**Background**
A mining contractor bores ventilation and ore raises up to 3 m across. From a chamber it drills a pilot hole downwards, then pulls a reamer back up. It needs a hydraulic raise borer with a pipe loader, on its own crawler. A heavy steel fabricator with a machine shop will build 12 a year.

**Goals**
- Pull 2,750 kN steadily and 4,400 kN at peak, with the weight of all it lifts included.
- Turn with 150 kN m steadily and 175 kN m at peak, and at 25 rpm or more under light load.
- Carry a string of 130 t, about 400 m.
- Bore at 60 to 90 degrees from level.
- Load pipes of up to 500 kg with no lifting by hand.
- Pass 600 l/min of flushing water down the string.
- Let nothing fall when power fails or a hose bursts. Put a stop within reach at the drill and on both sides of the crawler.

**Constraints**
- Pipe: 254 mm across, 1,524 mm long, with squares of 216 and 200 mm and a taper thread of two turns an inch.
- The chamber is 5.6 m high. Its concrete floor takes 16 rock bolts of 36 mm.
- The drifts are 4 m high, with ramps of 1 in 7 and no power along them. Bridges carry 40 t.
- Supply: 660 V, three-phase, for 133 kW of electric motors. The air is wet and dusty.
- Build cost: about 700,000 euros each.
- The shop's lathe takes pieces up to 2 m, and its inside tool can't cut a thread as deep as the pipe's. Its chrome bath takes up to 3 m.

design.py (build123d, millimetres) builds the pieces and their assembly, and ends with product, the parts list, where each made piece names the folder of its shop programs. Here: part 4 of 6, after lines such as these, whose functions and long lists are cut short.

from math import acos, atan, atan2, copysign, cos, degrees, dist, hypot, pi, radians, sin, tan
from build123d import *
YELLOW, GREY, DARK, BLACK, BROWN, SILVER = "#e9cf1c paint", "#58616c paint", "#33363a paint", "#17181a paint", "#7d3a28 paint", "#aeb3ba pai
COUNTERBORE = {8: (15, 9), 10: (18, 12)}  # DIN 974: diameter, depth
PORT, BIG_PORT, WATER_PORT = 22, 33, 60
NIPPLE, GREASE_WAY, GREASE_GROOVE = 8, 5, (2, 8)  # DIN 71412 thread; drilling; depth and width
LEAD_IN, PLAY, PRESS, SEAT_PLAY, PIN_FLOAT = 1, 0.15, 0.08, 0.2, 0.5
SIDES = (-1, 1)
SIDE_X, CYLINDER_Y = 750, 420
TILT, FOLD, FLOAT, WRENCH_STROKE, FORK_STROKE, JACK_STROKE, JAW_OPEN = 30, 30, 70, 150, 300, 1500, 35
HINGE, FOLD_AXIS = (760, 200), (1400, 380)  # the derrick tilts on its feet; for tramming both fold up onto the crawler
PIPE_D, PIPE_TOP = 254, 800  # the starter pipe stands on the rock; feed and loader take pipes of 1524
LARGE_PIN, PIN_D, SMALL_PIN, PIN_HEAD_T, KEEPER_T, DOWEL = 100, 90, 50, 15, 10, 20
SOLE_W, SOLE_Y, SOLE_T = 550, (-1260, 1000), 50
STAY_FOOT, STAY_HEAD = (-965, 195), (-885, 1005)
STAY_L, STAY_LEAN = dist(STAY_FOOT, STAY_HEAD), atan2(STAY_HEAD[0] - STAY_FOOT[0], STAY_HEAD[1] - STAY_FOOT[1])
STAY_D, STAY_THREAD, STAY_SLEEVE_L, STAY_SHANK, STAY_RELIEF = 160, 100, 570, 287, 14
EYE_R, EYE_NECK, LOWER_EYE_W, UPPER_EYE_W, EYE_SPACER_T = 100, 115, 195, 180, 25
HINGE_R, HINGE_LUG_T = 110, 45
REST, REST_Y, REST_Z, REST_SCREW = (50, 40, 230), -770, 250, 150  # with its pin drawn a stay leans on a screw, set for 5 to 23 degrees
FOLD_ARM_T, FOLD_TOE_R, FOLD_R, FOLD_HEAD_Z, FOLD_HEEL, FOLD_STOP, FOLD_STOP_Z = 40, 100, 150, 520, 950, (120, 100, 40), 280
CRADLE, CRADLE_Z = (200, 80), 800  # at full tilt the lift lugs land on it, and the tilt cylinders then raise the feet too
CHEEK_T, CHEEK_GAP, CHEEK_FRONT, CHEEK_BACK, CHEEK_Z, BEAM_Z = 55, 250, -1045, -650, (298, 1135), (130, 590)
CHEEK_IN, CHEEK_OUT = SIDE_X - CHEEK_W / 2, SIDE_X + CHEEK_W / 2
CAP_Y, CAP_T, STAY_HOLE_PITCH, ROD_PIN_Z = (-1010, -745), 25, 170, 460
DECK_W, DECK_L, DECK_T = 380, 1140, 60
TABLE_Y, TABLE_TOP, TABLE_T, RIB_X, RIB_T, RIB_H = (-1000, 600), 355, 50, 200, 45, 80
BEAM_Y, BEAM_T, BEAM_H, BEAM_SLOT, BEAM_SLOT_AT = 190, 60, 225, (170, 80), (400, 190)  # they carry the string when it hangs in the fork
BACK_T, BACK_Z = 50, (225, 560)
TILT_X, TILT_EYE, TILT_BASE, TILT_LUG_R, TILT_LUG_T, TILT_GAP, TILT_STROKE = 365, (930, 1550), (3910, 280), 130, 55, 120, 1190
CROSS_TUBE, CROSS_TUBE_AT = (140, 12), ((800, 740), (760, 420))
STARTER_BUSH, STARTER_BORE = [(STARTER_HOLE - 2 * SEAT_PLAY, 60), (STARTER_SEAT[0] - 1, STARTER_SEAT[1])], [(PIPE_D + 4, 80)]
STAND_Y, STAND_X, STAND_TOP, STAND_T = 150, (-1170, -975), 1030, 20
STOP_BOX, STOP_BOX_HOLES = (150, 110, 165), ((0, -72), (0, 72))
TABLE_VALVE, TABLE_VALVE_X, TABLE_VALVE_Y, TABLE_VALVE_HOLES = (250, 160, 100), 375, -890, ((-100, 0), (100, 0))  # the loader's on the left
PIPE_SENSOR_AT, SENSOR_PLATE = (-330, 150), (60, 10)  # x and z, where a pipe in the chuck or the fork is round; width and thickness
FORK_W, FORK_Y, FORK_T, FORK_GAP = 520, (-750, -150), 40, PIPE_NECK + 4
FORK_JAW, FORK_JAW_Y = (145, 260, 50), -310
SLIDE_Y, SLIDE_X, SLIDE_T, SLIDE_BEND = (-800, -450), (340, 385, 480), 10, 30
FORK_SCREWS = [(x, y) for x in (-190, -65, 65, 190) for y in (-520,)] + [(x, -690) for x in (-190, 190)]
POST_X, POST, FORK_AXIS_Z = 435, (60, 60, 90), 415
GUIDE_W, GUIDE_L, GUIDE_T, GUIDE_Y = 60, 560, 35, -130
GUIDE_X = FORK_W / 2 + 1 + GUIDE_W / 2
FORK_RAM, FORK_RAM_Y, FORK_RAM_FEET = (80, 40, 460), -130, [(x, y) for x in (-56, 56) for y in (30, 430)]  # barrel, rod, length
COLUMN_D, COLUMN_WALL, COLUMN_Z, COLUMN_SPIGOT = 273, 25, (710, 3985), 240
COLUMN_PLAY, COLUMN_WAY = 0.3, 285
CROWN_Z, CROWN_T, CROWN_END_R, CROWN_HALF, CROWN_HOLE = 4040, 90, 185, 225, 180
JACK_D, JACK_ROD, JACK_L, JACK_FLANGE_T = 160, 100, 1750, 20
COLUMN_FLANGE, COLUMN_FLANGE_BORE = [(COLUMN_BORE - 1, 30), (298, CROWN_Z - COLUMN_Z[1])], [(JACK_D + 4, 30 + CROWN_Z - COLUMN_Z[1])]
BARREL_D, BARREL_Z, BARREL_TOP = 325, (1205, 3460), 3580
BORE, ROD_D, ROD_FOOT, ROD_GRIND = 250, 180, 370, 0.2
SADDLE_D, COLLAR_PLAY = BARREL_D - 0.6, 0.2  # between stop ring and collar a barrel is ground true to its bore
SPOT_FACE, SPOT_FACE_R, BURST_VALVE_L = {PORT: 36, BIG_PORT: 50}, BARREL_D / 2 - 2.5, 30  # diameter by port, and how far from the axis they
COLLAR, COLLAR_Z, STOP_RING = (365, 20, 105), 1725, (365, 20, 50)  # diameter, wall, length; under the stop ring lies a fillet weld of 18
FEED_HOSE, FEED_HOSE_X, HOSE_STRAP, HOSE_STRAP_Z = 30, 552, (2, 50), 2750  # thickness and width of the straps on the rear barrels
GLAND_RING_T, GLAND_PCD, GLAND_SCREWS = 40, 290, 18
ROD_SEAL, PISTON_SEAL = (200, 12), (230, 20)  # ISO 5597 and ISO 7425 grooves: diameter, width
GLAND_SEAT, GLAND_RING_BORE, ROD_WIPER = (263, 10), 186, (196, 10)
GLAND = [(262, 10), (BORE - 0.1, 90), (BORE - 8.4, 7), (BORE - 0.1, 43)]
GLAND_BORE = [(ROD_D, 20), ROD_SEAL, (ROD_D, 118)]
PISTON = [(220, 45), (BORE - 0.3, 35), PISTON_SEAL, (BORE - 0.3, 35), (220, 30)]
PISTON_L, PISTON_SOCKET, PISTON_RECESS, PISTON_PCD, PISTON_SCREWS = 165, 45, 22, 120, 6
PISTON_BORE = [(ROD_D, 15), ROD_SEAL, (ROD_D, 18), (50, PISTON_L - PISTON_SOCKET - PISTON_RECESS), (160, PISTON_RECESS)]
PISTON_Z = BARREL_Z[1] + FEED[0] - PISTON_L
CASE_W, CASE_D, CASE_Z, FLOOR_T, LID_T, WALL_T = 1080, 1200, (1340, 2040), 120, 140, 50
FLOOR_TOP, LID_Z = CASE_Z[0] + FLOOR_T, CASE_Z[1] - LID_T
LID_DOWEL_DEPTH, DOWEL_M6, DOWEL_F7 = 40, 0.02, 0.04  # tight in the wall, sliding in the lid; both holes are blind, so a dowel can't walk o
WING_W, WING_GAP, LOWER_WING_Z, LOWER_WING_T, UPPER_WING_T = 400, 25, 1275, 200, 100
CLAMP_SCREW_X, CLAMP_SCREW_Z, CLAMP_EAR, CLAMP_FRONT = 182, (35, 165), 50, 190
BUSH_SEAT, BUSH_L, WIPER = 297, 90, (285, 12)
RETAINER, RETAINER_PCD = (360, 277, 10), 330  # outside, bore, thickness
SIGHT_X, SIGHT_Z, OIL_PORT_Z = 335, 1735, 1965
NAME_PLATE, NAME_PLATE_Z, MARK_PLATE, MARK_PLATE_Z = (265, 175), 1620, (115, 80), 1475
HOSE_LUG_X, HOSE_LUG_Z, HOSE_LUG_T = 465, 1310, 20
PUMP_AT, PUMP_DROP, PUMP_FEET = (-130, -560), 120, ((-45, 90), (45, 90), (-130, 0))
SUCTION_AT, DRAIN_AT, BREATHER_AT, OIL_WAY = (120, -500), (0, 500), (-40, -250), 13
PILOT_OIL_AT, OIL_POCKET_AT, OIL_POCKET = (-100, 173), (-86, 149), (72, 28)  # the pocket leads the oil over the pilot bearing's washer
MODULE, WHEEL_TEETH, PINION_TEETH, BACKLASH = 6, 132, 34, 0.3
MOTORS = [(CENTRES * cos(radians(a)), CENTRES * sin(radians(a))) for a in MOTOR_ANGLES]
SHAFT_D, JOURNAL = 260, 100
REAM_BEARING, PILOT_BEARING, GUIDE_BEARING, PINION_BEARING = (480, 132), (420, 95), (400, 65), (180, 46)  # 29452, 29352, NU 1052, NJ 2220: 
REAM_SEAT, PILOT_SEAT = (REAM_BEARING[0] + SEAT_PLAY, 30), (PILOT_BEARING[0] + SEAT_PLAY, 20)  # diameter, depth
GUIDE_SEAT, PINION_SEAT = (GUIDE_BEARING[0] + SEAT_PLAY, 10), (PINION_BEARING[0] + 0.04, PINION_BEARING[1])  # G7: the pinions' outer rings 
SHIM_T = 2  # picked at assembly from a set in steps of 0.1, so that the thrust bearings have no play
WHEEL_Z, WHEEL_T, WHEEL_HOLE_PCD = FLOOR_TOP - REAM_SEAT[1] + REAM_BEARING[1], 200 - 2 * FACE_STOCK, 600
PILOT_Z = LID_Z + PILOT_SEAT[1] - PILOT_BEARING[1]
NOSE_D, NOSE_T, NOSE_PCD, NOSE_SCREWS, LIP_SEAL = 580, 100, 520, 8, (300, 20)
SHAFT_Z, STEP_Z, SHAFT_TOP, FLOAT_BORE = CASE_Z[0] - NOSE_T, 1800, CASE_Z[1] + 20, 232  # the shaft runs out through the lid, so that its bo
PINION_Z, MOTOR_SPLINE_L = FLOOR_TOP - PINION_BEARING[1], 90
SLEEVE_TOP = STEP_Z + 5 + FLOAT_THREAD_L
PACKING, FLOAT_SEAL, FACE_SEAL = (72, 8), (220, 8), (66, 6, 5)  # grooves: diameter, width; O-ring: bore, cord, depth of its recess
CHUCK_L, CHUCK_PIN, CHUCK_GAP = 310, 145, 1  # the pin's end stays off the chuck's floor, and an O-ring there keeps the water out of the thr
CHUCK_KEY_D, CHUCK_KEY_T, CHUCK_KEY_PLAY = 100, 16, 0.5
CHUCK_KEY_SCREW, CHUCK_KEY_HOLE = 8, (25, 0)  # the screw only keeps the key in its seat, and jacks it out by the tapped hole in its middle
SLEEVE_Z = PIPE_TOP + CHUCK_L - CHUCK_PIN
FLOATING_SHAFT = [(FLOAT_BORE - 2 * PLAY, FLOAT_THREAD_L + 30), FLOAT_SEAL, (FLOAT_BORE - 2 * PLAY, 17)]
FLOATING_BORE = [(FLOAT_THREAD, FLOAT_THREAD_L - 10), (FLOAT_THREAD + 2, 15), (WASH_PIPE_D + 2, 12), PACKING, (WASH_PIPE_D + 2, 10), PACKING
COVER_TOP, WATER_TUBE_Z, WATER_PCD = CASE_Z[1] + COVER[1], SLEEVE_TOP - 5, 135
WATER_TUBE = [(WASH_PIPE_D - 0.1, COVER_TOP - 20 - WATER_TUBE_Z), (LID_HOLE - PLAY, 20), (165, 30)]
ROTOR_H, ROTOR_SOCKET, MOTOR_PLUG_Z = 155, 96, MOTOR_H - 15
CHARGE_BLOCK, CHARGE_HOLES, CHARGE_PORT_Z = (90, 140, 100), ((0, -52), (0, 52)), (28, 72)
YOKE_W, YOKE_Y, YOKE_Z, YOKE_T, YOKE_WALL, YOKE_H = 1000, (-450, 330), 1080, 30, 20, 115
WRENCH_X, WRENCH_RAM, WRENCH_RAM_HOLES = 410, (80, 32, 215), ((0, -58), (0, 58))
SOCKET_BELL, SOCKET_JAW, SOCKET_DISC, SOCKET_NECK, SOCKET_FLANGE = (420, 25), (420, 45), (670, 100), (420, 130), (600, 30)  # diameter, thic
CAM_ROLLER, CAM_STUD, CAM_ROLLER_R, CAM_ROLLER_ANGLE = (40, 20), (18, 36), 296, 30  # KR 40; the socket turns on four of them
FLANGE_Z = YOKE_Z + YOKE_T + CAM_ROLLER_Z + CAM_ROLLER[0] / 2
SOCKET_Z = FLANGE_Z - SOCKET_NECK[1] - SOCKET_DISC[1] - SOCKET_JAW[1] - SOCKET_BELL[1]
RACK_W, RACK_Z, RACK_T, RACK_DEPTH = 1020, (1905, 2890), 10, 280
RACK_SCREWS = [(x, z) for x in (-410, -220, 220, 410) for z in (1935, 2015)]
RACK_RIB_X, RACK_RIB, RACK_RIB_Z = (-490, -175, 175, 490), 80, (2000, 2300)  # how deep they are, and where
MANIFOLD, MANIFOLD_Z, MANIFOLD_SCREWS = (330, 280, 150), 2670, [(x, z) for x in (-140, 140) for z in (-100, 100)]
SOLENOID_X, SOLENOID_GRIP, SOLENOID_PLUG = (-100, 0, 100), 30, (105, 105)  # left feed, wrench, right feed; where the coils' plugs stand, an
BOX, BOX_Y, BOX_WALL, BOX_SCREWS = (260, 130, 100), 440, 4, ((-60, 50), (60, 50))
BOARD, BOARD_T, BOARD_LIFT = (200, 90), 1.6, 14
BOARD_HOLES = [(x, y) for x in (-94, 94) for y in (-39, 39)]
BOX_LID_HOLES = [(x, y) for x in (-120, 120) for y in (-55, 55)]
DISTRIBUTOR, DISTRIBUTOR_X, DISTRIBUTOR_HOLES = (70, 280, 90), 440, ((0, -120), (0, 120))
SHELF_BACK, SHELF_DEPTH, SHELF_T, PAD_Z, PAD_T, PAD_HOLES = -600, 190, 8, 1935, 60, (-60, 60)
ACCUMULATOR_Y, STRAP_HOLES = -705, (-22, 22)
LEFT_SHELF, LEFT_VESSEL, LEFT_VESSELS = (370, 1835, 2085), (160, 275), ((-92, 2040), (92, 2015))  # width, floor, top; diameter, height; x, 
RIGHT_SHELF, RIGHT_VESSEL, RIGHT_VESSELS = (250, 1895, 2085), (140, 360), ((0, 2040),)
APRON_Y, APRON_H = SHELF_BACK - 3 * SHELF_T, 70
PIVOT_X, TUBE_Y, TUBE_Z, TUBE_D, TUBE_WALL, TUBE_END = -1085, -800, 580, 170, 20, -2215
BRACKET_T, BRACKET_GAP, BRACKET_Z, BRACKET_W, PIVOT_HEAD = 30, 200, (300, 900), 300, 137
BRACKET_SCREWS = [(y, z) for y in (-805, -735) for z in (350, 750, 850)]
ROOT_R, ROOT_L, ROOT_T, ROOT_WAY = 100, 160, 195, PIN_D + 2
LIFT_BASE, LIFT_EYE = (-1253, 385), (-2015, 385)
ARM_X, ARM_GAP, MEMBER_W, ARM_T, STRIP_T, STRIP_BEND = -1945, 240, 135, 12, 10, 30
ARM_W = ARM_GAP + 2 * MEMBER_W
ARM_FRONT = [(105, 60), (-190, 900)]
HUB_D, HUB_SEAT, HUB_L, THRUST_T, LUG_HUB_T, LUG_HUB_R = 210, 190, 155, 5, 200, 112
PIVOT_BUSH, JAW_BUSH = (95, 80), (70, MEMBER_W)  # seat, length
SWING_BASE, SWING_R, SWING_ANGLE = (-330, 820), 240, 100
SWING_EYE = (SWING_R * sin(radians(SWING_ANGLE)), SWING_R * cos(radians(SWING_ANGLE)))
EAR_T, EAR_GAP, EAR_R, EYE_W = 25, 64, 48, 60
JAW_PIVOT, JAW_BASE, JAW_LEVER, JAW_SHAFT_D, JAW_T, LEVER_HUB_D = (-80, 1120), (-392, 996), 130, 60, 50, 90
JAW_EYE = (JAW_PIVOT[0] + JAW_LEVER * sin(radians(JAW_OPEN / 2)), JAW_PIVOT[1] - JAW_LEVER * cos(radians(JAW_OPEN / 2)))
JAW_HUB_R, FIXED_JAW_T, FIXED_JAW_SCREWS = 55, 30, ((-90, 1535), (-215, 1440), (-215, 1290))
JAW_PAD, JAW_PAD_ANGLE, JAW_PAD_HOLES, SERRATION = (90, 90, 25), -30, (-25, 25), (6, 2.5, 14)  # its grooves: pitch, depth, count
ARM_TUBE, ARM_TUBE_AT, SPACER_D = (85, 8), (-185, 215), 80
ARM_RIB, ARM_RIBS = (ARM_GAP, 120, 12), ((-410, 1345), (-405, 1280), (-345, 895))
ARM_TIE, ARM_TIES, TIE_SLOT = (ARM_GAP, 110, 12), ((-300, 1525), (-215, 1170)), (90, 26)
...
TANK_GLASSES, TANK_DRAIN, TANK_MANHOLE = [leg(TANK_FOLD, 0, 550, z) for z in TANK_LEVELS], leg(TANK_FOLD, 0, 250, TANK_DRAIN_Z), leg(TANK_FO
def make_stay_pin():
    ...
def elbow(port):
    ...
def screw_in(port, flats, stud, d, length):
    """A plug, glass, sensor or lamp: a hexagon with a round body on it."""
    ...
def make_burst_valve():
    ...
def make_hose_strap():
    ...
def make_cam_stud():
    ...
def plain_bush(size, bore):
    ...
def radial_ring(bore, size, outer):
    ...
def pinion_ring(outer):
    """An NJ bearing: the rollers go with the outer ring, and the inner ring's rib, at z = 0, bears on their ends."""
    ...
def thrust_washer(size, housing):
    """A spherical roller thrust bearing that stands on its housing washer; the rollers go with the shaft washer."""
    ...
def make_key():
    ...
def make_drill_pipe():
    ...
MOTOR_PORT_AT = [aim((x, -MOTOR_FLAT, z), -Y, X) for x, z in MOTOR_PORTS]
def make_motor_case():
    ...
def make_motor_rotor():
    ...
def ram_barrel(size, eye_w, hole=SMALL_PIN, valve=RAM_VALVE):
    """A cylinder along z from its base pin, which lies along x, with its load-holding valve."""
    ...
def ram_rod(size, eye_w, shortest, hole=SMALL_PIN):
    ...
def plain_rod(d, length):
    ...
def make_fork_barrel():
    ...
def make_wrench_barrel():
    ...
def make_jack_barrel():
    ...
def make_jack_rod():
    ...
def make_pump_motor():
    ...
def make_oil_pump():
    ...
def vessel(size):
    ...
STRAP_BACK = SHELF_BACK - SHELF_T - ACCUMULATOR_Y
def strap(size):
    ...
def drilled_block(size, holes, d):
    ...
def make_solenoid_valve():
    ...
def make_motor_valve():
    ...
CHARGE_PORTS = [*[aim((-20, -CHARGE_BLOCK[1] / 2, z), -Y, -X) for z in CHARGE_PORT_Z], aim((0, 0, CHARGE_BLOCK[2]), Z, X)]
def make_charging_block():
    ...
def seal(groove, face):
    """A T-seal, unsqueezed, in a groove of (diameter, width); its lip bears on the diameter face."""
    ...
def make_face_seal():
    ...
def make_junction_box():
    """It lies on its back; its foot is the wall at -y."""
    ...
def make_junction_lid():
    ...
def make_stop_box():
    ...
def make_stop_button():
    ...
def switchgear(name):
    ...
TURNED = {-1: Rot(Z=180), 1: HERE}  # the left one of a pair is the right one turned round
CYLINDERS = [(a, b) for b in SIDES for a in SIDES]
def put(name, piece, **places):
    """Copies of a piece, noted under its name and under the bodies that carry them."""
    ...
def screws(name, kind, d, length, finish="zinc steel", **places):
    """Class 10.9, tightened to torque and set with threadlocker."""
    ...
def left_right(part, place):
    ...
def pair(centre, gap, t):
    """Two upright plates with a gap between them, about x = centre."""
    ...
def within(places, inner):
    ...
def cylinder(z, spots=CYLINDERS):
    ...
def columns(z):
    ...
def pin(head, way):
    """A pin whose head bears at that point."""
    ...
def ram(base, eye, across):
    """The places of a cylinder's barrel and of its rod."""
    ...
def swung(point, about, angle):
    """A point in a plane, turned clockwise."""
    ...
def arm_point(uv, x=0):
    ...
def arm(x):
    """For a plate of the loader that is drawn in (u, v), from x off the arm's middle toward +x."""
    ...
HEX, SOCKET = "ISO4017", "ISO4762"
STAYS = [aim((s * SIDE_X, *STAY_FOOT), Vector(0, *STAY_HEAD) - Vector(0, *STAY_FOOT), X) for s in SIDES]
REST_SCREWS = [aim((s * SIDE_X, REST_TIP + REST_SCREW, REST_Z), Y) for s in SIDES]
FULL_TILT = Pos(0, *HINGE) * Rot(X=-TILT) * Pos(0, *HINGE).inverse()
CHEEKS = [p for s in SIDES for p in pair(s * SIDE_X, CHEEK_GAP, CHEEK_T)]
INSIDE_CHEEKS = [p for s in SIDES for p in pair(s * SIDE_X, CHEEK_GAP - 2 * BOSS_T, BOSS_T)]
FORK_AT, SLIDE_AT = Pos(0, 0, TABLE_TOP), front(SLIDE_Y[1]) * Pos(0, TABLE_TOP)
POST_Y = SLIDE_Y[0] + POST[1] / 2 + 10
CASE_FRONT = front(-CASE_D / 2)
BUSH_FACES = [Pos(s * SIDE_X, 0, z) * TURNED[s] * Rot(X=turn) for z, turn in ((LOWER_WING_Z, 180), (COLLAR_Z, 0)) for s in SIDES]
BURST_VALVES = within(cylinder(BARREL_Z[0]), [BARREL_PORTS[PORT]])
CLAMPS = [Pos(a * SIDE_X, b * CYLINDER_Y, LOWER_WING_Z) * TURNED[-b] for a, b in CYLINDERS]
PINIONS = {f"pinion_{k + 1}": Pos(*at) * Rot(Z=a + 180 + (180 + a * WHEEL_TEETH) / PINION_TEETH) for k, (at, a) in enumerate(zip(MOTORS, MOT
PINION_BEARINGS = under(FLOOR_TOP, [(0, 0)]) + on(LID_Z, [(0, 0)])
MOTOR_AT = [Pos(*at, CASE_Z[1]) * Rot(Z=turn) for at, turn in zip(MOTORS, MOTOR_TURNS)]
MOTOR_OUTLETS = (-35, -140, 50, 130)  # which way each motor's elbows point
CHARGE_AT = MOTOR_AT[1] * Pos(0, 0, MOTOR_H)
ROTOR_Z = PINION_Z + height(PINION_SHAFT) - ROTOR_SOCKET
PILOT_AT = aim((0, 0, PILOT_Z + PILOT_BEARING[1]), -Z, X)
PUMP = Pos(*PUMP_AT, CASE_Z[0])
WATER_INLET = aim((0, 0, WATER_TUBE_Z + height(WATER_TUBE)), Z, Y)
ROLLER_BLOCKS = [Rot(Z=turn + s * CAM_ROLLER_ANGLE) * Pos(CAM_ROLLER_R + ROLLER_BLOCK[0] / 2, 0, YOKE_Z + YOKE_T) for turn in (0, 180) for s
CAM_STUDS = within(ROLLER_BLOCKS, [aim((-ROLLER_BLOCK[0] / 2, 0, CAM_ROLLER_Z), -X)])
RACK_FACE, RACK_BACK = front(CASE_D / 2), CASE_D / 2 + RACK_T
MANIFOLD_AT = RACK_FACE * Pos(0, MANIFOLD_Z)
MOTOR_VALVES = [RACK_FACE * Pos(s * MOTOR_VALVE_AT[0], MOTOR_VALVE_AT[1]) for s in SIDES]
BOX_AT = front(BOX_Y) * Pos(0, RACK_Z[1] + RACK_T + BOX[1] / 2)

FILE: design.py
VESSELS = {s: [Pos(s * SIDE_X + x, ACCUMULATOR_Y, size[1] + SHELF_T) for x, _ in spots] for s, size, spots in ((-1, LEFT_SHELF, LEFT_VESSELS), (1, RIGHT_SHELF, RIGHT_VESSELS))}
STRAPS = {s: [Pos(s * SIDE_X + x, ACCUMULATOR_Y, z) for x, z in spots] for s, spots in ((-1, LEFT_VESSELS), (1, RIGHT_VESSELS))}
STOP_SHELF = Pos(sum(STAND_X) / 2, STAND_Y - STAND_T / 2, STAND_TOP)
STOP_BUTTON = STOP_SHELF * aim((-30, -STOP_BOX[1] / 2, STAND_T + 60), -Y)
PIPE_SENSOR = aim((PIPE_SENSOR_AT[0], 0, PIPE_SENSOR_AT[1]), -X, -Y)
MEMBERS = [s * (ARM_GAP + MEMBER_W) / 2 for s in SIDES]
HUBS = [aim(arm_point((0, 0), s * (LUG_HUB_T / 2 + 0.5)), X * s, -Z) for s in SIDES]
JAW_SENSOR = aim(arm_point(JAW_SENSOR_AT, JAW_SENSOR_X), -Y, X)
JAWS = [arm(s * JAW_X - JAW_T / 2) for s in SIDES]
LIFT_ENDS, SWING_ENDS, JAW_ENDS = [(x, TUBE_Y, z) for x, z in (LIFT_BASE, LIFT_EYE)], (arm_point(SWING_BASE), arm_point(SWING_EYE)), (arm_point(JAW_BASE), arm_point(JAW_EYE))
TILT_ENDS = {s: ((s * TILT_X, *TILT_BASE), (s * TILT_X, *TILT_EYE)) for s in SIDES}
LIFT_AT, SWING_AT, JAW_AT, TILT_AT = ram(*LIFT_ENDS, Y), ram(*SWING_ENDS, X), ram(*JAW_ENDS, -X), {s: ram(*TILT_ENDS[s], X) for s in SIDES}
DRIVES = {s: aim((s * FRAME_IN, SPROCKET_Y, AXLE_Z), X * s, Y) for s in SIDES}
TENSIONERS = [aim((s * TRACK_X + e * (TRACK_FRAME[0] / 2 + IDLER_FORK_T + TENSION_BLOCK[0] / 2), IDLER_Y, AXLE_Z), Y, X) for s in SIDES for e in SIDES]
ROLLERS = [aim((s * TRACK_X, y, AXLE_Z + way * TRACK_FRAME[1] / 2), Z * way, X) for s in SIDES for way, ys in ((-1, LOWER_ROLLERS), (1, UPPER_ROLLERS)) for y in ys]
DOORS = [aim((s * HOUSE_X, y, PLATFORM_TOP + HOUSE_H / 2), X * s, Y * s) for s in SIDES for y in SIDE_DOORS] + [
    aim((x, y, PLATFORM_TOP + HOUSE_H / 2), Y * s, X * -s) for s, y, xs in ((-1, HOUSE_Y[0], FRONT_DOORS), (1, HOUSE_Y[1], REAR_DOORS)) for x in xs]
PUMP_SET = Pos(*MAIN_MOTOR_AT, PLATFORM_TOP) * aim((0, PUMP_FLANGE_Y, MAIN_MOTOR_AXIS), -Y, X)
TANK_WALLS = [Pos(*TANK_AT, PLATFORM_TOP + TANK_PLATE_T) * TURNED[s] for s in (1, -1)]
*TANK_BOSSES, SUCTION_STUB_AT = [TANK_WALLS[k] * at * Rot(Y=180) * Pos(0, 0, -TANK_T) for k, at in ((0, TANK_TAP), *[(1, at) for at in (*TANK_GLASSES, TANK_DRAIN)], (0, TANK_OUTLET))]
MANHOLE_FACE = TANK_WALLS[1] * TANK_MANHOLE * Rot(Y=180) * Pos(0, 0, MANHOLE_RING[1])
TANK_PORTS = within(TANK_BOSSES, [Pos(0, 0, height(TANK_BOSS))])
TANK_TOP = PLATFORM_TOP + TANK_PLATE_T + TANK[2]
FILTER_PLACE = Pos(*TANK_AT, TANK_TOP + TANK_PLATE_T) * Pos(*FILTER_AT)
CABINET_PLACE = Pos(*CABINET_AT, PLATFORM_TOP + CABINET_END_T)
CABINET_BACK, CABINET_FRONT = CABINET_PLACE * side(CABINET_T), CABINET_PLACE * side(CABINET[2] + CABINET_T)
GROMMETS = [CABINET_PLACE * aim((x, -CABINET[0] / 2, z), Y, across) for (x, z), across in zip(CABLE_HOLES, (-Z, X, X))]
LAMP_AT = aim((0, HOUSE_Y[0], PLATFORM_TOP + LAMP_Z), -Y, X)


def wall_port(s, at):
    return aim((s * HOUSE_X, at[0], PLATFORM_TOP + at[1]), X * s, Y * s)


def in_cabinet(name):
    return put(name, switchgear(name), carrier=[CABINET_BACK * Pos(*SWITCHGEAR[name][0])])


def rail_at(k, flip=False):
    a, b = (Vector(*RAIL_PLAN[i % 6], ROOF_Z - RAIL[1] / 2) for i in ((k + 1, k) if flip else (k, k + 1)))
    return aim(a, b - a, Z.cross(b - a) * (-1 if flip else 1))


PIN_AT = {
    "Frame pin": {"feet": [pin((s * CHEEK_OUT, *STAY_FOOT), X * -s) for s in SIDES],
                  "derrick": [pin((s * CHEEK_OUT, y, ROD_PIN_Z), X * -s) for s in SIDES for y in (-CYLINDER_Y, 0, CYLINDER_Y)]},
    "Hinge pin": {"feet": [pin((s * CHEEK_OUT, *HINGE), X * -s) for s in SIDES]},
    "Fold pin": {"carrier": [pin((s * (FOLD_ARM_IN - PIN_FLOAT), *FOLD_AXIS), X * s) for s in SIDES]},
    "Pivot pin": {"derrick": [pin((PIVOT_X, TUBE_Y - PINS["Pivot pin"][1] / 2, TUBE_Z), Y)]},
    "Tilt pin": {body: [pin((s * (TILT_X - PINS["Tilt pin"][1] / 2), *at), X * s) for s in SIDES] for body, at in (("carrier", TILT_BASE), ("derrick", TILT_EYE))},
    "Lift pin": {"derrick": [pin((LIFT_BASE[0], TUBE_Y - PINS["Lift pin"][1] / 2, LIFT_BASE[1]), Y)]},
    "Rod pin": {"tube": [pin((LIFT_EYE[0], TUBE_Y - PINS["Rod pin"][1] / 2, LIFT_EYE[1]), Y), pin(arm_point(SWING_EYE, -PINS["Rod pin"][1] / 2), X)],
                "jaws": [pin(arm_point(JAW_EYE, -PINS["Rod pin"][1] / 2), X)]},
    "Hub pin": {"tube": [pin(arm_point((-LUG_HUB_R, 0)), Y)]},
}
ARM_PINS = [arm(-ARM_W / 2 - 0.5) * Pos(*at) for at in (SWING_BASE, JAW_BASE)]


def pin_ends(*sizes, beyond=0):
    """By body, the places on the ends of all pins of these sizes."""
    ends = {"arm": within(ARM_PINS, [Pos(0, 0, ARM_W + 1 + beyond), aim((0, 0, -beyond), -Z)])} if SMALL_PIN in sizes else {}
    for name, places in PIN_AT.items():
        for body, spots in places.items():
            if PINS[name][0] in sizes:
                ends.setdefault(body, []).extend(within(spots, [Pos(0, 0, height(pin_steps(name)) + beyond)]))
    return ends


ELBOWS = {
    **{f"barrel {k}": place * Pos(0, 0, BURST_VALVE_L) for k, place in enumerate(BURST_VALVES)},
    **{f"vessel {k}": place * aim((0, 0, -30), -Z, X * (1 if k < 2 else -1)) * Rot(Z=25 * (k == 0)) for k, place in enumerate(VESSELS[-1] + VESSELS[1])},
    **{f"lid {k}": aim((x, copysign(CASE_D / 2, y), OIL_PORT_Z), Y * y, (-x / 1200 * (y < 0), 0, -1)) for k, (x, y) in enumerate(MOTORS)},
    "pilot": aim((*PILOT_OIL_AT, CASE_Z[1]), Z, Y),
    "sump": aim((*SUCTION_AT, CASE_Z[0]), -Z, X),
    "pump": PUMP * aim((190, 0, -PUMP_DROP - 45), -Z, X),
    **{f"charge {k}": CHARGE_AT * port for k, port in enumerate(CHARGE_PORTS)},
    **{f"valve {k} {s}": MANIFOLD_AT * port for (k, s), port in WORK_PORTS.items()},
    "gallery": MANIFOLD_AT * GALLERY_ENDS[0],
}
BIG_ELBOWS = {
    **{f"barrel {k}": place * BARREL_PORTS[BIG_PORT] for k, place in enumerate(cylinder(BARREL_Z[0]))},
    **{f"motor {k} {i}": at * port * Rot(Z=outlet) for k, (at, outlet) in enumerate(zip(MOTOR_AT, MOTOR_OUTLETS)) for i, port in enumerate(MOTOR_PORT_AT)},
    **{name: MANIFOLD_AT * port for name, port in zip(("pressure", "tank"), BACK_PORTS)},
}

if __name__ == "__main__":
    assembly = Compound(children=[
        *put("Sole", make_sole(), feet=[Pos(-SIDE_X, 0, SOLE_T) * Rot(Y=180), Pos(SIDE_X, 0, 0)]),  # Sole
        *put("Stay lug", make_stay_lug(), feet=CHEEKS),  # Stay lug
        *put("Hinge lug", make_hinge_lug(), feet=[p for s in SIDES for p in pair(s * SIDE_X, CHEEK_GAP - 4 - 2 * HINGE_LUG_T, HINGE_LUG_T)]),  # Hinge lug
        *put("Lower eye", make_lower_eye(), feet=within(STAYS, [side(-LOWER_EYE_W / 2)])),  # Lower eye
        *put("Eye spacer", make_eye_spacer(), feet=within(STAYS, pair(0, CHEEK_GAP - 2 * EYE_SPACER_T, EYE_SPACER_T))),  # Eye spacer
        *put("Stay sleeve", make_stay_sleeve(), feet=within(STAYS, [Pos(0, 0, (STAY_L - STAY_SLEEVE_L) / 2)])),  # Stay sleeve
        *put("Upper eye", make_upper_eye(), feet=within(STAYS, [Pos(0, 0, STAY_L) * Rot(X=180) * side(-UPPER_EYE_W / 2)])),  # Upper eye
        *put("Stay rest", make_stay_rest(), feet=within(columns(SOLE_T), [Pos(0, REST_Y)])),  # Stay rest
        *screws("Rest screw", HEX, 24, REST_SCREW, feet=REST_SCREWS),  # Rest screw
        *put("Fold arm", make_fold_arm(), feet=pair(0, 2 * FOLD_ARM_IN, FOLD_ARM_T)),  # Fold arm
        *put("Cradle beam", make_cradle_beam(), feet=[FULL_TILT * Pos(0, TILT_EYE[0] + TILT_LUG_R + CRADLE[0] / 2, CRADLE_Z - CRADLE[1] / 2)]),  # Cradle beam
        *put("Stay pin", make_stay_pin(), **left_right("stay_pin", lambda s: pin((s * CHEEK_OUT, *STAY_HEAD), X * -s))),  # Stay pin
        *put("Frame pin", make_frame_pin(), **PIN_AT["Frame pin"]),  # Frame pin
        *put("Hinge pin", make_hinge_pin(), **PIN_AT["Hinge pin"]),  # Hinge pin
        *put("Fold pin", make_fold_pin(), **PIN_AT["Fold pin"]),  # Fold pin
        *put("Pivot pin", make_pivot_pin(), **PIN_AT["Pivot pin"]),  # Pivot pin
        *put("Tilt pin", make_tilt_pin(), **PIN_AT["Tilt pin"]),  # Tilt pin
        *put("Lift pin", make_lift_pin(), **PIN_AT["Lift pin"]),  # Lift pin
        *put("Rod pin", make_rod_pin(), **PIN_AT["Rod pin"]),  # Rod pin
        *put("Hub pin", make_hub_pin(), **PIN_AT["Hub pin"]),  # Hub pin
        *put("Keeper", make_keeper(), **pin_ends(LARGE_PIN, PIN_D)),  # Keeper
        *put("Small keeper", make_small_keeper(), **pin_ends(SMALL_PIN)),  # Small keeper
        *screws("Keeper bolt", HEX, 20, 40, **pin_ends(LARGE_PIN, PIN_D, beyond=KEEPER_T)),  # Keeper bolt
        *screws("Small keeper bolt", HEX, 12, 25, **pin_ends(SMALL_PIN, beyond=KEEPER_T)),  # Small keeper bolt

        *put("Loader cheek", make_loader_cheek(), derrick=CHEEKS[:1]),  # Loader cheek
        *put("Cheek", make_cheek(), derrick=CHEEKS[1:]),  # Cheek
        *put("Pin boss", make_pin_boss(), derrick=within(INSIDE_CHEEKS, [Pos(s * CYLINDER_Y, ROD_PIN_Z) for s in SIDES])),  # Pin boss
        *put("Stay doubler", make_stay_doubler(), derrick=INSIDE_CHEEKS),  # Stay doubler
        *put("Cheek cap", make_cheek_cap(), derrick=within(columns(CHEEK_Z[1] - CAP_T), [Pos(0, sum(CAP_Y) / 2)])),  # Cheek cap
        *put("Deck", make_deck(), derrick=columns(BEAM_Z[1]) + columns(BEAM_Z[0] - DECK_T)),  # Deck
        *put("Table", make_table(), derrick=[Pos(0, 0, TABLE_TOP - TABLE_T)]),  # Table
        *put("Table rib", make_table_rib(), derrick=within(pair(0, 2 * RIB_X - RIB_T, RIB_T), [Pos(sum(TABLE_Y) / 2, TABLE_TOP - TABLE_T - RIB_H / 2)])),  # Table rib
        *put("Table beam", make_table_beam(), derrick=[front(s * BEAM_Y + BEAM_T / 2) for s in SIDES]),  # Table beam
        *put("Sensor plate", make_sensor_plate(), derrick=[PIPE_SENSOR]),  # Sensor plate
        *put("Pipe sensor", screw_in(18, 24, 40, 16, 30), derrick=[PIPE_SENSOR * Pos(0, 0, SENSOR_PLATE[1])]),  # Pipe sensor
        *put("Back plate", make_back_plate(), derrick=[front(TABLE_Y[1] + BACK_T) * Pos(0, sum(BACK_Z) / 2)]),  # Back plate
        *put("Lift lug", make_lift_lug(), derrick=[p for s in SIDES for p in pair(s * TILT_X, TILT_GAP, TILT_LUG_T)]),  # Lift lug
        *put("Cross tube", make_cross_tube(), derrick=[side(-CROSS_TUBE_L / 2) * Pos(*at) for at in CROSS_TUBE_AT]),  # Cross tube
        *put("Stop stand", make_stop_stand(), derrick=[front(STAND_Y)]),  # Stop stand
        *put("Stop shelf", make_stop_shelf(), derrick=[STOP_SHELF]),  # Stop shelf
        *put("Stop box", make_stop_box(), derrick=[STOP_SHELF * Pos(0, 0, STAND_T)]),  # Stop box
        *screws("Stop box screw", SOCKET, 8, 20, derrick=within([STOP_SHELF], on(STAND_T + 5, STOP_BOX_HOLES))),  # Stop box screw
        *put("Stop button", make_stop_button(), derrick=[STOP_BUTTON], carrier=[wall_port(s, STOP_AT) for s in SIDES]),  # Stop button
        *put("Starter bush", make_starter_bush(), derrick=[Pos(0, 0, TABLE_TOP - height(STARTER_BUSH))]),  # Starter bush
        *put("Table valve", drilled_block(TABLE_VALVE, TABLE_VALVE_HOLES, 12), derrick=under(TABLE_TOP - TABLE_T, [(TABLE_VALVE_X, TABLE_VALVE_Y)])),  # Table valve
        *put("Loader valve", drilled_block(TABLE_VALVE, TABLE_VALVE_HOLES, 12), derrick=under(TABLE_TOP - TABLE_T, [(-TABLE_VALVE_X, TABLE_VALVE_Y)])),  # Loader valve
        *screws("Table valve screw", SOCKET, 12, 120, derrick=under(TABLE_TOP - TABLE_T - TABLE_VALVE[2], TABLE_VALVE_SCREWS)),  # Table valve screw

        *put("Fork", make_fork(), fork=[FORK_AT]),  # Fork
        *put("Fork jaw", make_fork_jaw(), fork=on(TABLE_TOP + FORK_T, [(s * (FORK_GAP + FORK_JAW[0]) / 2, FORK_JAW_Y) for s in SIDES])),  # Fork jaw
        *put("Fork slide", make_fork_slide(), fork=[SLIDE_AT]),  # Fork slide

        *put("Slide post", make_slide_post(), fork=on(TABLE_TOP + SLIDE_T, [(s * POST_X, POST_Y) for s in SIDES])),  # Slide post
        *screws("Fork bolt", HEX, 20, 40, fork=on(TABLE_TOP + FORK_T + SLIDE_T, FORK_SCREWS)),  # Fork bolt
        *put("Fork guide", make_fork_guide(), derrick=on(TABLE_TOP, [(s * GUIDE_X, GUIDE_Y) for s in SIDES])),  # Fork guide
        *put("Fork barrel", make_fork_barrel(), derrick=on(TABLE_TOP, [(s * POST_X, FORK_RAM_Y) for s in SIDES])),  # Fork barrel
        *put("Fork rod", plain_rod(FORK_RAM[1], FORK_RAM_Y + FORK_RAM[2] - 20 - FORK_STROKE - POST_Y - POST[1] / 2), fork=[aim((s * POST_X, POST_Y + POST[1] / 2, FORK_AXIS_Z), Y) for s in SIDES]),  # Fork rod
        *screws("Fork barrel screw", SOCKET, 12, 30, derrick=on(TABLE_TOP + 15, FORK_RAM_SCREWS)),  # Fork barrel screw
        *screws("Fork rod bolt", HEX, 20, 90, fork=[aim((s * POST_X, POST_Y - POST[1] / 2, FORK_AXIS_Z), -Y) for s in SIDES]),  # Fork rod bolt

        *put("Column", make_column(), derrick=[at * Rot(Z=90 - 45 * s) for s, at in zip(SIDES, columns(COLUMN_Z[0]))]),  # Column
        *put("Column foot", make_column_foot(), derrick=columns(BEAM_Z[0] - DECK_T)),  # Column foot
        *put("Column flange", make_column_flange(), derrick=columns(CROWN_Z - height(COLUMN_FLANGE))),  # Column flange
        *put("Crown", make_crown(), derrick=[Pos(0, 0, CROWN_Z)]),  # Crown
        *put("Jack barrel", make_jack_barrel(), derrick=columns(CROWN_Z + CROWN_T)),  # Jack barrel
        *put("Jack rod", make_jack_rod(), **left_right("jack", lambda s: Pos(s * SIDE_X, 0, CROWN_Z + CROWN_T))),  # Jack rod
        *screws("Crown bolt", HEX, 20, 140, GREY, derrick=on(CROWN_Z + CROWN_T + JACK_FLANGE_T, CROWN_HOLES)),  # Crown bolt

        *put("Barrel", make_barrel(), head=cylinder(BARREL_Z[0])),  # Barrel
        *put("Barrel cap", make_barrel_cap(), head=[Pos(a * SIDE_X, b * CYLINDER_Y, BARREL_Z[1]) * Rot(Z=-50 * a) for a, b in CYLINDERS]),  # Barrel cap
        *put("Barrel collar", make_barrel_collar(), head=cylinder(COLLAR_Z + COLLAR_PLAY)),  # Barrel collar
        *put("Stop ring", make_stop_ring(), head=cylinder(LOWER_WING_Z - STOP_RING[2])),  # Stop ring
        *put("Shelf pad", make_shelf_pad(), head=on(PAD_Z, [(s * SIDE_X, -CYLINDER_Y) for s in SIDES])),  # Shelf pad
        *put("Gland", make_gland(), head=cylinder(BARREL_Z[0] - GLAND[0][1])),  # Gland
        *put("Gland seal", seal(GLAND[2], BORE), head=cylinder(BARREL_Z[0] - GLAND[0][1] + height(GLAND, 2))),  # Gland seal
        *put("Rod wiper", seal(ROD_WIPER, ROD_D), head=cylinder(BARREL_Z[0] - GLAND_SEAT[1] - ROD_WIPER[1])),  # Rod wiper
        *put("Gland ring", make_gland_ring(), head=cylinder(BARREL_Z[0] - GLAND_RING_T)),  # Gland ring
        *screws("Gland screw", SOCKET, 20, 70, YELLOW, head=within(cylinder(BARREL_Z[0] - GLAND_RING_T), under(0, GLAND_HOLES))),  # Gland screw
        *put("Piston rod", make_piston_rod(), derrick=cylinder(ROD_FOOT)),  # Piston rod
        *put("Piston", make_piston(), derrick=cylinder(PISTON_Z)),  # Piston
        *put("Piston seal", seal(PISTON_SEAL, BORE), derrick=cylinder(PISTON_Z + height(PISTON, 2))),  # Piston seal
        *put("Rod seal", seal(ROD_SEAL, ROD_D), head=cylinder(BARREL_Z[0] - GLAND[0][1] + height(GLAND_BORE, 1)), derrick=cylinder(PISTON_Z + height(PISTON_BORE, 1))),  # Rod seal
        *screws("Piston screw", SOCKET, 20, 130, derrick=within(cylinder(PISTON_Z), on(PISTON_L - PISTON_RECESS, circle_of(PISTON_PCD, PISTON_SCREWS)))),  # Piston screw
        *put("Stroke sensor", screw_in(BIG_PORT, 85, 24, 84, 165), head=cylinder(BARREL_TOP, CYLINDERS[:1])),  # Stroke sensor
        *put("Plug", screw_in(BIG_PORT, 46, 20, 30, 14), head=cylinder(BARREL_TOP, CYLINDERS[1:]) + within(MOTOR_AT, [Pos(0, 0, MOTOR_PLUG_Z)]), carrier=TANK_PORTS[3:]),  # Plug
        *put("Burst valve", make_burst_valve(), head=BURST_VALVES),  # Burst valve
        *put("Hose strap", make_hose_strap(), head=cylinder(HOSE_STRAP_Z, CYLINDERS[2:])),  # Hose strap

        *put("Case floor", make_case_floor(), head=[Pos(0, 0, CASE_Z[0])]),  # Case floor
        *put("Floor ring", make_floor_ring(), head=[Pos(0, 0, FLOOR_TOP)]),  # Floor ring
        *put("Case front", make_case_front(), head=[front(WALL_T - CASE_D / 2) * Pos(0, FLOOR_TOP)]),  # Case front
        *put("Case rear", make_case_rear(), head=[front(CASE_D / 2) * Pos(0, FLOOR_TOP)]),  # Case rear
        *put("Case side", make_case_side(), head=within(pair(0, CASE_W - 2 * WALL_T, WALL_T), [Pos(0, FLOOR_TOP)])),  # Case side
        *put("Lower wing", make_lower_wing(), head=[Pos(s * SIDE_X, 0, LOWER_WING_Z + LOWER_WING_T) * TURNED[s] * Rot(X=180) for s in SIDES]),  # Lower wing
        *put("Upper wing", make_upper_wing(), head=[Pos(s * SIDE_X, 0, COLLAR_Z - UPPER_WING_T) * TURNED[s] for s in SIDES]),  # Upper wing
        *put("Guide bush", make_guide_bush(), head=within(BUSH_FACES, [Pos(0, 0, -BUSH_L)])),  # Guide bush
        *put("Wiper", seal(WIPER, COLUMN_D - COLUMN_PLAY), head=within(BUSH_FACES, [Pos(0, 0, -WIPER[1])])),  # Wiper
        *put("Retainer", make_retainer(), head=BUSH_FACES),  # Retainer
        *screws("Retainer screw", SOCKET, 10, 25, head=within(BUSH_FACES, on(RETAINER[2], RETAINER_HOLES))),  # Retainer screw
        *put("Barrel clamp", make_barrel_clamp(), head=CLAMPS),  # Barrel clamp
        *screws("Clamp screw", SOCKET, 20, 130, head=within(CLAMPS, [aim((s * CLAMP_SCREW_X, -WING_GAP - CLAMP_EAR, z), -Y) for s in SIDES for z in CLAMP_SCREW_Z])),  # Clamp screw
        *put("Lid", make_lid(), head=[Pos(0, 0, LID_Z)]),  # Lid
        *screws("Lid bolt", HEX, 24, 180, YELLOW, head=on(CASE_Z[1], LID_HOLES)),  # Lid bolt
        *put("Breather", screw_in(PORT, 30, 10, 44, 50), head=on(CASE_Z[1], [BREATHER_AT]), carrier=on(TANK_TOP + TANK_PLATE_T, shifted([TANK_BREATHER], TANK_AT))),  # Breather
        *put("Filling coupling", screw_in(PORT, 27, 14, 24, 45), head=[CASE_FRONT * Pos(0, OIL_PORT_Z)]),  # Filling coupling
        *put("Drain plug", screw_in(PORT, 27, 14, 18, 14), head=under(CASE_Z[0], [DRAIN_AT])),  # Drain plug
        *put("Grease nipple", screw_in(NIPPLE, 9, 6, 6.5, 16), head=within(BUSH_FACES, [WING_NIPPLE]), arm=within(HUBS, [Pos(0, 0, THRUST_T) * HUB_NIPPLE])),  # Grease nipple
        *put("Nose ring", make_nose_ring(), head=[Pos(0, 0, SHAFT_Z)]),  # Nose ring
        *screws("Nose screw", SOCKET, 20, 130, head=under(SHAFT_Z, NOSE_HOLES)),  # Nose screw
        *put("Lip seal", ring(LIP_SEAL[0], SHAFT_D + PRESS, LIP_SEAL[1]), head=[Pos(0, 0, z) for z in (SHAFT_Z, CASE_Z[1] - LIP_SEAL[1])]),  # Lip seal
        *put("Hose lug", make_hose_lug(), head=within([CASE_FRONT], on(0, [(s * HOSE_LUG_X, HOSE_LUG_Z) for s in SIDES]))),  # Hose lug
        *screws("Hose lug screw", HEX, 12, 35, YELLOW, head=within([CASE_FRONT], on(HOSE_LUG_T, LUG_SCREWS))),  # Hose lug screw
        *put("Name plate", make_name_plate(), head=[CASE_FRONT * Pos(0, NAME_PLATE_Z)]),  # Name plate
        *put("Mark plate", make_mark_plate(), head=[CASE_FRONT * Pos(0, MARK_PLATE_Z)]),  # Mark plate
        *screws("Plate screw", SOCKET, 6, 10, head=within([CASE_FRONT], on(2, PLATE_SCREWS))),  # Plate screw
        *put("Sight glass", screw_in(BIG_PORT, 50, 20, 36, 14), head=within([CASE_FRONT], on(0, [(s * SIGHT_X, SIGHT_Z) for s in SIDES])), carrier=TANK_PORTS[1:3]),  # Sight glass
        *put("Speed sensor", screw_in(18, 24, CASE_D / 2 - MODULE * (WHEEL_TEETH + 2) / 2 - 2, 16, 40), head=[aim((0, CASE_D / 2, SENSOR_Z), Y)]),  # Speed sensor
        *put("Pump motor", make_pump_motor(), head=[PUMP]),  # Pump motor
        *put("Oil pump", make_oil_pump(), head=[PUMP]),  # Oil pump
        *screws("Pump screw", SOCKET, 8, 20, head=within([PUMP], under(-10, PUMP_FEET))),  # Pump screw

        *put("Ream bearing seat", thrust_washer(REAM_BEARING, True), head=[Pos(0, 0, FLOOR_TOP - REAM_SEAT[1])]),  # Ream bearing seat
        *put("Ream bearing", thrust_washer(REAM_BEARING, False), spindle=[Pos(0, 0, FLOOR_TOP - REAM_SEAT[1])]),  # Ream bearing
        *put("Pilot bearing seat", thrust_washer(PILOT_BEARING, True), head=[PILOT_AT]),  # Pilot bearing seat
        *put("Pilot bearing", thrust_washer(PILOT_BEARING, False), spindle=[PILOT_AT]),  # Pilot bearing
        *put("Guide bearing outer", radial_ring(SHAFT_D, GUIDE_BEARING, True), head=[Pos(0, 0, CASE_Z[0] + GUIDE_SEAT[1] - GUIDE_BEARING[1])]),  # Guide bearing outer
        *put("Guide bearing inner", radial_ring(SHAFT_D, GUIDE_BEARING, False), spindle=[Pos(0, 0, CASE_Z[0] + GUIDE_SEAT[1] - GUIDE_BEARING[1])]),  # Guide bearing inner
        *put("Gear shaft", make_gear_shaft(), spindle=[Pos(0, 0, SHAFT_Z)]),  # Gear shaft
        *put("Key", make_key(), spindle=within([Pos(0, 0, KEY_Z)], KEY_PLACES)),  # Key
        *put("Shim", make_shim(), spindle=[Pos(0, 0, PILOT_Z - SHIM_T)]),  # Shim
        *put("Bull gear", make_bull_gear(), spindle=[Pos(0, 0, WHEEL_Z)]),  # Bull gear
        *put("Pinion shaft", make_pinion_shaft(), **{body: [at * Pos(0, 0, PINION_Z)] for body, at in PINIONS.items()}),  # Pinion shaft
        *put("Pinion bearing outer", pinion_ring(True), head=within(PINIONS.values(), PINION_BEARINGS)),  # Pinion bearing outer
        *put("Pinion bearing inner", pinion_ring(False), **{body: within([at], PINION_BEARINGS) for body, at in PINIONS.items()}),  # Pinion bearing inner
        *put("Motor case", make_motor_case(), head=MOTOR_AT),  # Motor case
        *put("Motor rotor", make_motor_rotor(), **{body: [at * Pos(0, 0, ROTOR_Z)] for body, at in PINIONS.items()}),  # Motor rotor
        *screws("Rotor screw", SOCKET, 16, 80, **{body: [at * Pos(0, 0, ROTOR_Z + ROTOR_H)] for body, at in PINIONS.items()}),  # Rotor screw
        *put("Charging block", make_charging_block(), head=[CHARGE_AT]),  # Charging block
        *screws("Charging block screw", SOCKET, 12, 120, head=within([CHARGE_AT], on(CHARGE_BLOCK[2], CHARGE_HOLES))),  # Charging block screw
        *screws("Motor screw", SOCKET, 16, 55, head=on(CASE_Z[1] + 30, MOTOR_HOLES)),  # Motor screw
        *put("Floating shaft", make_floating_shaft(), chuck=[Pos(0, 0, STEP_Z)]),  # Floating shaft
        *screws("Lock screw", SOCKET, 20, 90, chuck=on(STEP_Z + height(FLOATING_SHAFT), LOCK_HOLES)),  # Lock screw
        *put("Packing", seal(PACKING, WATER_TUBE[0][0]), chuck=[Pos(0, 0, STEP_Z + height(FLOATING_BORE, k)) for k in (3, 5)]),  # Packing
        *put("Float seal", seal(FLOAT_SEAL, FLOAT_BORE), chuck=[Pos(0, 0, STEP_Z + height(FLOATING_SHAFT, 1))]),  # Float seal
        *put("Face seal", make_face_seal(), chuck=[Pos(0, 0, z - FACE_SEAL[2] / 2) for z in (SLEEVE_TOP, SLEEVE_Z)]),  # Face seal
        *put("Drive sleeve", make_drive_sleeve(), chuck=[Pos(0, 0, SLEEVE_Z)]),  # Drive sleeve
        *put("Chuck", make_chuck(), chuck=[Pos(0, 0, PIPE_TOP)]),  # Chuck
        *put("Chuck key", make_chuck_key(), chuck=within(on_flats(PIPE_TOP + CHUCK_L), [Pos(0, 0, -CHUCK_KEY_T)])),  # Chuck key
        *screws("Chuck key screw, thread lock", SOCKET, CHUCK_KEY_SCREW, 20, chuck=within(on_flats(PIPE_TOP + CHUCK_L), on(-COUNTERBORE[CHUCK_KEY_SCREW][1], [CHUCK_KEY_HOLE]))),  # Chuck key screw, thread lock
        *put("Drill pipe", make_drill_pipe(), chuck=[Pos(0, 0, PIPE_TOP)]),  # Drill pipe
        *put("Swivel cover", make_swivel_cover(), head=[Pos(0, 0, CASE_Z[1])]),  # Swivel cover
        *screws("Swivel cover screw", SOCKET, 12, 80, head=on(COVER_TOP, COVER_HOLES)),  # Swivel cover screw
        *put("Water tube", make_water_tube(), head=[Pos(0, 0, WATER_TUBE_Z)]),  # Water tube
        *screws("Water tube screw", SOCKET, 12, 45, head=on(WATER_TUBE_Z + height(WATER_TUBE), WATER_HOLES)),  # Water tube screw
        *put("Water elbow", elbow(WATER_PORT), head=[WATER_INLET]),  # Water elbow

        *put("Yoke floor", make_yoke_floor(), yoke=[Pos(0, 0, YOKE_Z)]),  # Yoke floor
        *put("Yoke front", make_yoke_front(), yoke=[front(YOKE_Y[0]) * Pos(0, YOKE_Z + YOKE_H / 2)]),  # Yoke front
        *put("Yoke side", make_yoke_side(), yoke=within(pair(0, YOKE_W - 2 * YOKE_WALL, YOKE_WALL), [Pos(0, YOKE_Z)])),  # Yoke side
        *put("Roller block", make_roller_block(), yoke=ROLLER_BLOCKS),  # Roller block
        *put("Cam stud", make_cam_stud(), yoke=CAM_STUDS),  # Cam stud
        *put("Cam roller", ring(CAM_ROLLER[0], 22.1, CAM_ROLLER[1]), **{f"cam_roller_{k}": [at * Pos(0, 0, 1)] for k, at in enumerate(CAM_STUDS, 1)}),  # Cam roller
        *put("Wrench barrel", make_wrench_barrel(), head=on(CASE_Z[0], [(s * WRENCH_X, 0) for s in SIDES])),  # Wrench barrel
        *put("Wrench rod", plain_rod(WRENCH_RAM[1], CASE_Z[0] - 20 - YOKE_Z - YOKE_T), yoke=on(YOKE_Z + YOKE_T, [(s * WRENCH_X, 0) for s in SIDES])),  # Wrench rod
        *screws("Wrench barrel screw", SOCKET, 12, 30, head=under(CASE_Z[0] - 15, WRENCH_SCREWS)),  # Wrench barrel screw
        *screws("Wrench rod bolt", HEX, 20, 60, yoke=under(YOKE_Z, [(s * WRENCH_X, 0) for s in SIDES])),  # Wrench rod bolt
        *put("Socket bell", make_socket_bell(), socket=[Pos(0, 0, SOCKET_Z)]),  # Socket bell
        *put("Socket jaw", make_socket_jaw(), socket=[Pos(0, 0, SOCKET_Z + SOCKET_BELL[1])]),  # Socket jaw
        *put("Socket disc", make_socket_disc(), socket=[Pos(0, 0, SOCKET_Z + SOCKET_BELL[1] + SOCKET_JAW[1])]),  # Socket disc
        *put("Socket neck", make_socket_neck(), socket=[Pos(0, 0, FLANGE_Z - SOCKET_NECK[1])]),  # Socket neck
        *put("Socket flange", make_socket_flange(), socket=[Pos(0, 0, FLANGE_Z)]),  # Socket flange

        *put("Rack plate", make_rack_plate(), head=[front(RACK_BACK)]),  # Rack plate
        *put("Rack shelf", make_rack_shelf(), head=[Pos(0, 0, RACK_Z[1])]),  # Rack shelf
        *put("Rack rib", make_rack_rib(), head=[side(x - RACK_T / 2) * Pos(RACK_BACK, 0) for x in RACK_RIB_X]),  # Rack rib
        *screws("Rack bolt", HEX, 16, 35, head=[aim((x, RACK_BACK, z), Y) for x, z in RACK_SCREWS + RACK_MANIFOLD + RACK_VALVES]),  # Rack bolt
        *put("Manifold", make_manifold(), head=[MANIFOLD_AT]),  # Manifold
        *put("Solenoid valve", make_solenoid_valve(), head=within([MANIFOLD_AT], on(MANIFOLD[2], [(x, 0) for x in SOLENOID_X]))),  # Solenoid valve
        *screws("Solenoid screw", SOCKET, 6, 40, head=within([MANIFOLD_AT], on(MANIFOLD[2] + SOLENOID_GRIP, SOLENOID_HOLES))),  # Solenoid screw
        *put("Gallery plug", screw_in(PORT, 27, 14, 18, 14), head=[MANIFOLD_AT * GALLERY_ENDS[1]]),  # Gallery plug
        *put("Motor valve", make_motor_valve(), head=MOTOR_VALVES),  # Motor valve
        *put("Distributor", drilled_block(DISTRIBUTOR, DISTRIBUTOR_HOLES, 12), head=on(CASE_Z[1], [(s * DISTRIBUTOR_X, 0) for s in SIDES])),  # Distributor
        *screws("Distributor screw", SOCKET, 12, 110, head=on(CASE_Z[1] + DISTRIBUTOR[2], DISTRIBUTOR_SCREWS)),  # Distributor screw
        *put("Junction box", make_junction_box(), head=[BOX_AT]),  # Junction box
        *screws("Box screw", SOCKET, 10, 20, head=under(RACK_Z[1], BOX_FEET)),  # Box screw
        *put("Valve board", make_valve_board(), head=[BOX_AT * Pos(0, 0, BOARD_LIFT)]),  # Valve board
        *screws("Board screw", SOCKET, 3, 8, head=within([BOX_AT], on(BOARD_LIFT + BOARD_T, BOARD_HOLES))),  # Board screw
        *put("Junction lid", make_junction_lid(), head=[BOX_AT * Pos(0, 0, BOX[2])]),  # Junction lid
        *screws("Box lid screw", SOCKET, 4, 12, head=within([BOX_AT], on(BOX[2] + BOX_WALL, BOX_LID_HOLES))),  # Box lid screw
        *put("Left shelf", make_left_shelf(), head=[side(-SIDE_X - LEFT_SHELF[0] / 2)]),  # Left shelf
        *put("Right shelf", make_right_shelf(), head=[side(SIDE_X - RIGHT_SHELF[0] / 2)]),  # Right shelf
        *put("Shelf gusset", make_shelf_gusset(), head=pair(SIDE_X, RIGHT_SHELF[0] - 2 * SHELF_T, SHELF_T)),  # Shelf gusset
        *put("Shelf apron", make_shelf_apron(), head=[front(APRON_Y) * Pos(SIDE_X, RIGHT_SHELF[1] - APRON_H / 2)]),  # Shelf apron
        *screws("Shelf screw", SOCKET, 10, 20, head=[aim((s * SIDE_X + x, SHELF_BACK - SHELF_T, PAD_Z + PAD_T / 2), -Y) for s in SIDES for x in PAD_HOLES]),  # Shelf screw
        *put("Left accumulator", vessel(LEFT_VESSEL), head=VESSELS[-1]),  # Left accumulator
        *put("Right accumulator", vessel(RIGHT_VESSEL), head=VESSELS[1]),  # Right accumulator
        *put("Left strap", strap(LEFT_VESSEL), head=STRAPS[-1]),  # Left strap
        *put("Right strap", strap(RIGHT_VESSEL), head=STRAPS[1]),  # Right strap
        *screws("Strap screw", SOCKET, 8, 20, head=within(STRAPS[-1] + STRAPS[1], [aim((x, STRAP_BACK + SHELF_T, 0), Y) for x in STRAP_HOLES])),  # Strap screw
        *put("Elbow", elbow(PORT), head=ELBOWS.values()),  # Elbow
        *put("Large elbow", elbow(BIG_PORT), head=BIG_ELBOWS.values(), carrier=TANK_PORTS[:1]),  # Large elbow

        *put("Bracket base", make_bracket_base(), derrick=[side(-CHEEK_OUT - BRACKET_T)]),  # Bracket base
        *put("Bracket side", make_bracket_side(), derrick=[front(TUBE_Y - BRACKET_GAP / 2), front(TUBE_Y + BRACKET_GAP / 2 + BRACKET_T)]),  # Bracket side

        *screws("Bracket bolt", HEX, 24, 70, derrick=[aim((-CHEEK_OUT - BRACKET_T, y, z), -X) for y, z in BRACKET_SCREWS]),  # Bracket bolt
        *put("Tube root", make_tube_root(), tube=[front(TUBE_Y + ROOT_T / 2) * Pos(PIVOT_X, TUBE_Z)]),  # Tube root
        *put("Pivot bush", plain_bush(PIVOT_BUSH, PIN_D), tube=[aim((PIVOT_X, TUBE_Y + s * (ROOT_T / 2 - PIVOT_BUSH[1]), TUBE_Z), Y * s) for s in SIDES]),  # Pivot bush
        *put("Loader tube", make_loader_tube(), tube=[arm(TUBE_END - ARM_X)]),  # Loader tube
        *put("Tube cap", make_tube_cap(), tube=[arm(TUBE_END - ARM_X)]),  # Tube cap
        *put("Lug hub", make_lug_hub(), tube=[arm(-LUG_HUB_T / 2)]),  # Lug hub
        *put("Swing ear", make_swing_ear(), tube=[arm(-EAR_GAP / 2 - EAR_T), arm(EAR_GAP / 2)]),  # Swing ear
        *put("Lift ear", make_lift_ear(), tube=[front(TUBE_Y - EAR_GAP / 2), front(TUBE_Y + EAR_GAP / 2 + EAR_T)]),  # Lift ear
        *put("Lift barrel", ram_barrel(LIFT_RAM, BRACKET_GAP - 4), lift_barrel=LIFT_AT[:1]),  # Lift barrel
        *put("Lift rod", ram_rod(LIFT_RAM, EYE_W, dist(*LIFT_ENDS)), lift_rod=LIFT_AT[1:]),  # Lift rod
        *put("Arm side", make_arm_side(), arm=[arm(x + dx) for x in MEMBERS for dx in (-MEMBER_W / 2, STRIP_W / 2)]),  # Arm side
        *put("Arm back", make_arm_back(), arm=[arm(x - STRIP_W / 2) for x in MEMBERS]),  # Arm back
        *put("Arm front", make_arm_front(), arm=[arm(x) * leg(ARM_FRONT, 0, dist(*ARM_FRONT) / 2 + 30, 0) for x in MEMBERS]),  # Arm front
        *put("Arm hub", make_arm_hub(), arm=within(HUBS, [Pos(0, 0, THRUST_T)])),  # Arm hub
        *put("Arm bush", make_arm_bush(), arm=HUBS),  # Arm bush
        *put("Arm tube", make_arm_tube(), arm=[arm(-ARM_GAP / 2) * Pos(*ARM_TUBE_AT)]),  # Arm tube
        *put("Arm rib", make_arm_rib(), arm=[Pos(*arm_point(at)) for at in ARM_RIBS]),  # Arm rib
        *put("Arm tie", make_arm_tie(), arm=[aim(arm_point(ARM_TIES[0]), -Y, X)]),  # Arm tie
        *put("Slotted tie", make_slotted_tie(), arm=[aim(arm_point(ARM_TIES[1]), -Y, X)]),  # Slotted tie
        *put("Sensor bracket", make_sensor_bracket(), arm=[JAW_SENSOR]),  # Sensor bracket
        *put("Jaw sensor", screw_in(18, 24, 40, 16, 30), arm=[JAW_SENSOR * Pos(0, 0, SENSOR_BRACKET[2])]),  # Jaw sensor
        *put("Jaw bush", plain_bush(JAW_BUSH, JAW_SHAFT_D), arm=[arm(x - MEMBER_W / 2) * Pos(*JAW_PIVOT) for x in MEMBERS]),  # Jaw bush
        *put("Pin spacer", make_pin_spacer(), arm=[arm(x) * Pos(*at) for at in (SWING_BASE, JAW_BASE) for x in (-ARM_GAP / 2, ARM_GAP / 2 - SPACER_L)]),  # Pin spacer
        *put("Arm pin", make_arm_pin(), arm=ARM_PINS),  # Arm pin
        *put("Swing barrel", ram_barrel(SWING_RAM, EYE_W), swing_barrel=SWING_AT[:1]),  # Swing barrel
        *put("Swing rod", ram_rod(SWING_RAM, EYE_W, dist(swung(SWING_BASE, (0, 0), 90), SWING_EYE)), swing_rod=SWING_AT[1:]),  # Swing rod
        *put("Fixed jaw", make_fixed_jaw(), arm=[arm(-ARM_W / 2 - FIXED_JAW_T), arm(ARM_W / 2)]),  # Fixed jaw
        *screws("Fixed jaw bolt", HEX, 12, 45, YELLOW, arm=[aim(arm_point(at, s * (ARM_W / 2 + FIXED_JAW_T)), X * s) for s in SIDES for at in FIXED_JAW_SCREWS]),  # Fixed jaw bolt
        *put("Moving jaw", make_moving_jaw(), jaws=JAWS),  # Moving jaw
        *put("Jaw pad", make_jaw_pad(), jaws=within(JAWS, [PAD_SEAT])),  # Jaw pad
        *screws("Jaw pad screw", SOCKET, 10, 25, jaws=within(within(JAWS, [PAD_SEAT]), on(JAW_PAD[2] - COUNTERBORE[10][1], [(u, 0) for u in JAW_PAD_HOLES]))),  # Jaw pad screw
        *put("Jaw shaft", make_jaw_shaft(), jaws=[arm(-JAW_SHAFT_L / 2) * Pos(*JAW_PIVOT)]),  # Jaw shaft
        *put("Lever hub", make_lever_hub(), jaws=[arm(-height(LEVER_HUB) / 2) * Pos(*JAW_PIVOT)]),  # Lever hub
        *put("Jaw lever", make_jaw_lever(), jaws=[arm(-EAR_GAP / 2 - EAR_T), arm(EAR_GAP / 2)]),  # Jaw lever
        *put("Spring pin", make_spring_pin(), jaws=[Pos(*arm_point(JAW_PIVOT, x)) * Pos(0, 0, -LEVER_HUB_D / 2) for x in DOWEL_X]),  # Spring pin
        *put("Dowel", revolved([(DOWEL + DOWEL_M6, 2 * LID_DOWEL_DEPTH)]), head=on(LID_Z - LID_DOWEL_DEPTH, LID_DOWELS)),  # Dowel
        *put("Jaw barrel", ram_barrel(JAW_RAM, EYE_W), jaw_barrel=JAW_AT[:1]),  # Jaw barrel
        *put("Jaw rod", ram_rod(JAW_RAM, EYE_W, dist(JAW_BASE, swung(JAW_EYE, JAW_PIVOT, JAW_OPEN))), jaw_rod=JAW_AT[1:]),  # Jaw rod

        *put("Chassis plate", make_chassis_plate(), carrier=pair(0, 2 * CHASSIS_X, CHASSIS_T)),  # Chassis plate
        *put("Cross beam", make_cross_beam(), carrier=[side(-FRAME_IN) * Pos(y, AXLE_Z) for y in CROSS_BEAM_Y]),  # Cross beam
        *put("Bearer", make_bearer(), carrier=[front(y) * Pos(0, CHASSIS_Z[1] - BEARER_H / 2) for y in BEARER_Y]),  # Bearer
        *put("Fold stop", make_fold_stop(), carrier=within(pair(0, 2 * (CHASSIS_X - FOLD_STOP[2]), FOLD_STOP[2]), [Pos(FOLD_AXIS[0] + FOLD_R + FOLD_STOP[0] / 2, FOLD_STOP_Z)])),  # Fold stop
        *put("Tilt beam", make_tilt_beam(), carrier=[side(-CHASSIS_X) * Pos(*TILT_BEAM_AT)]),  # Tilt beam
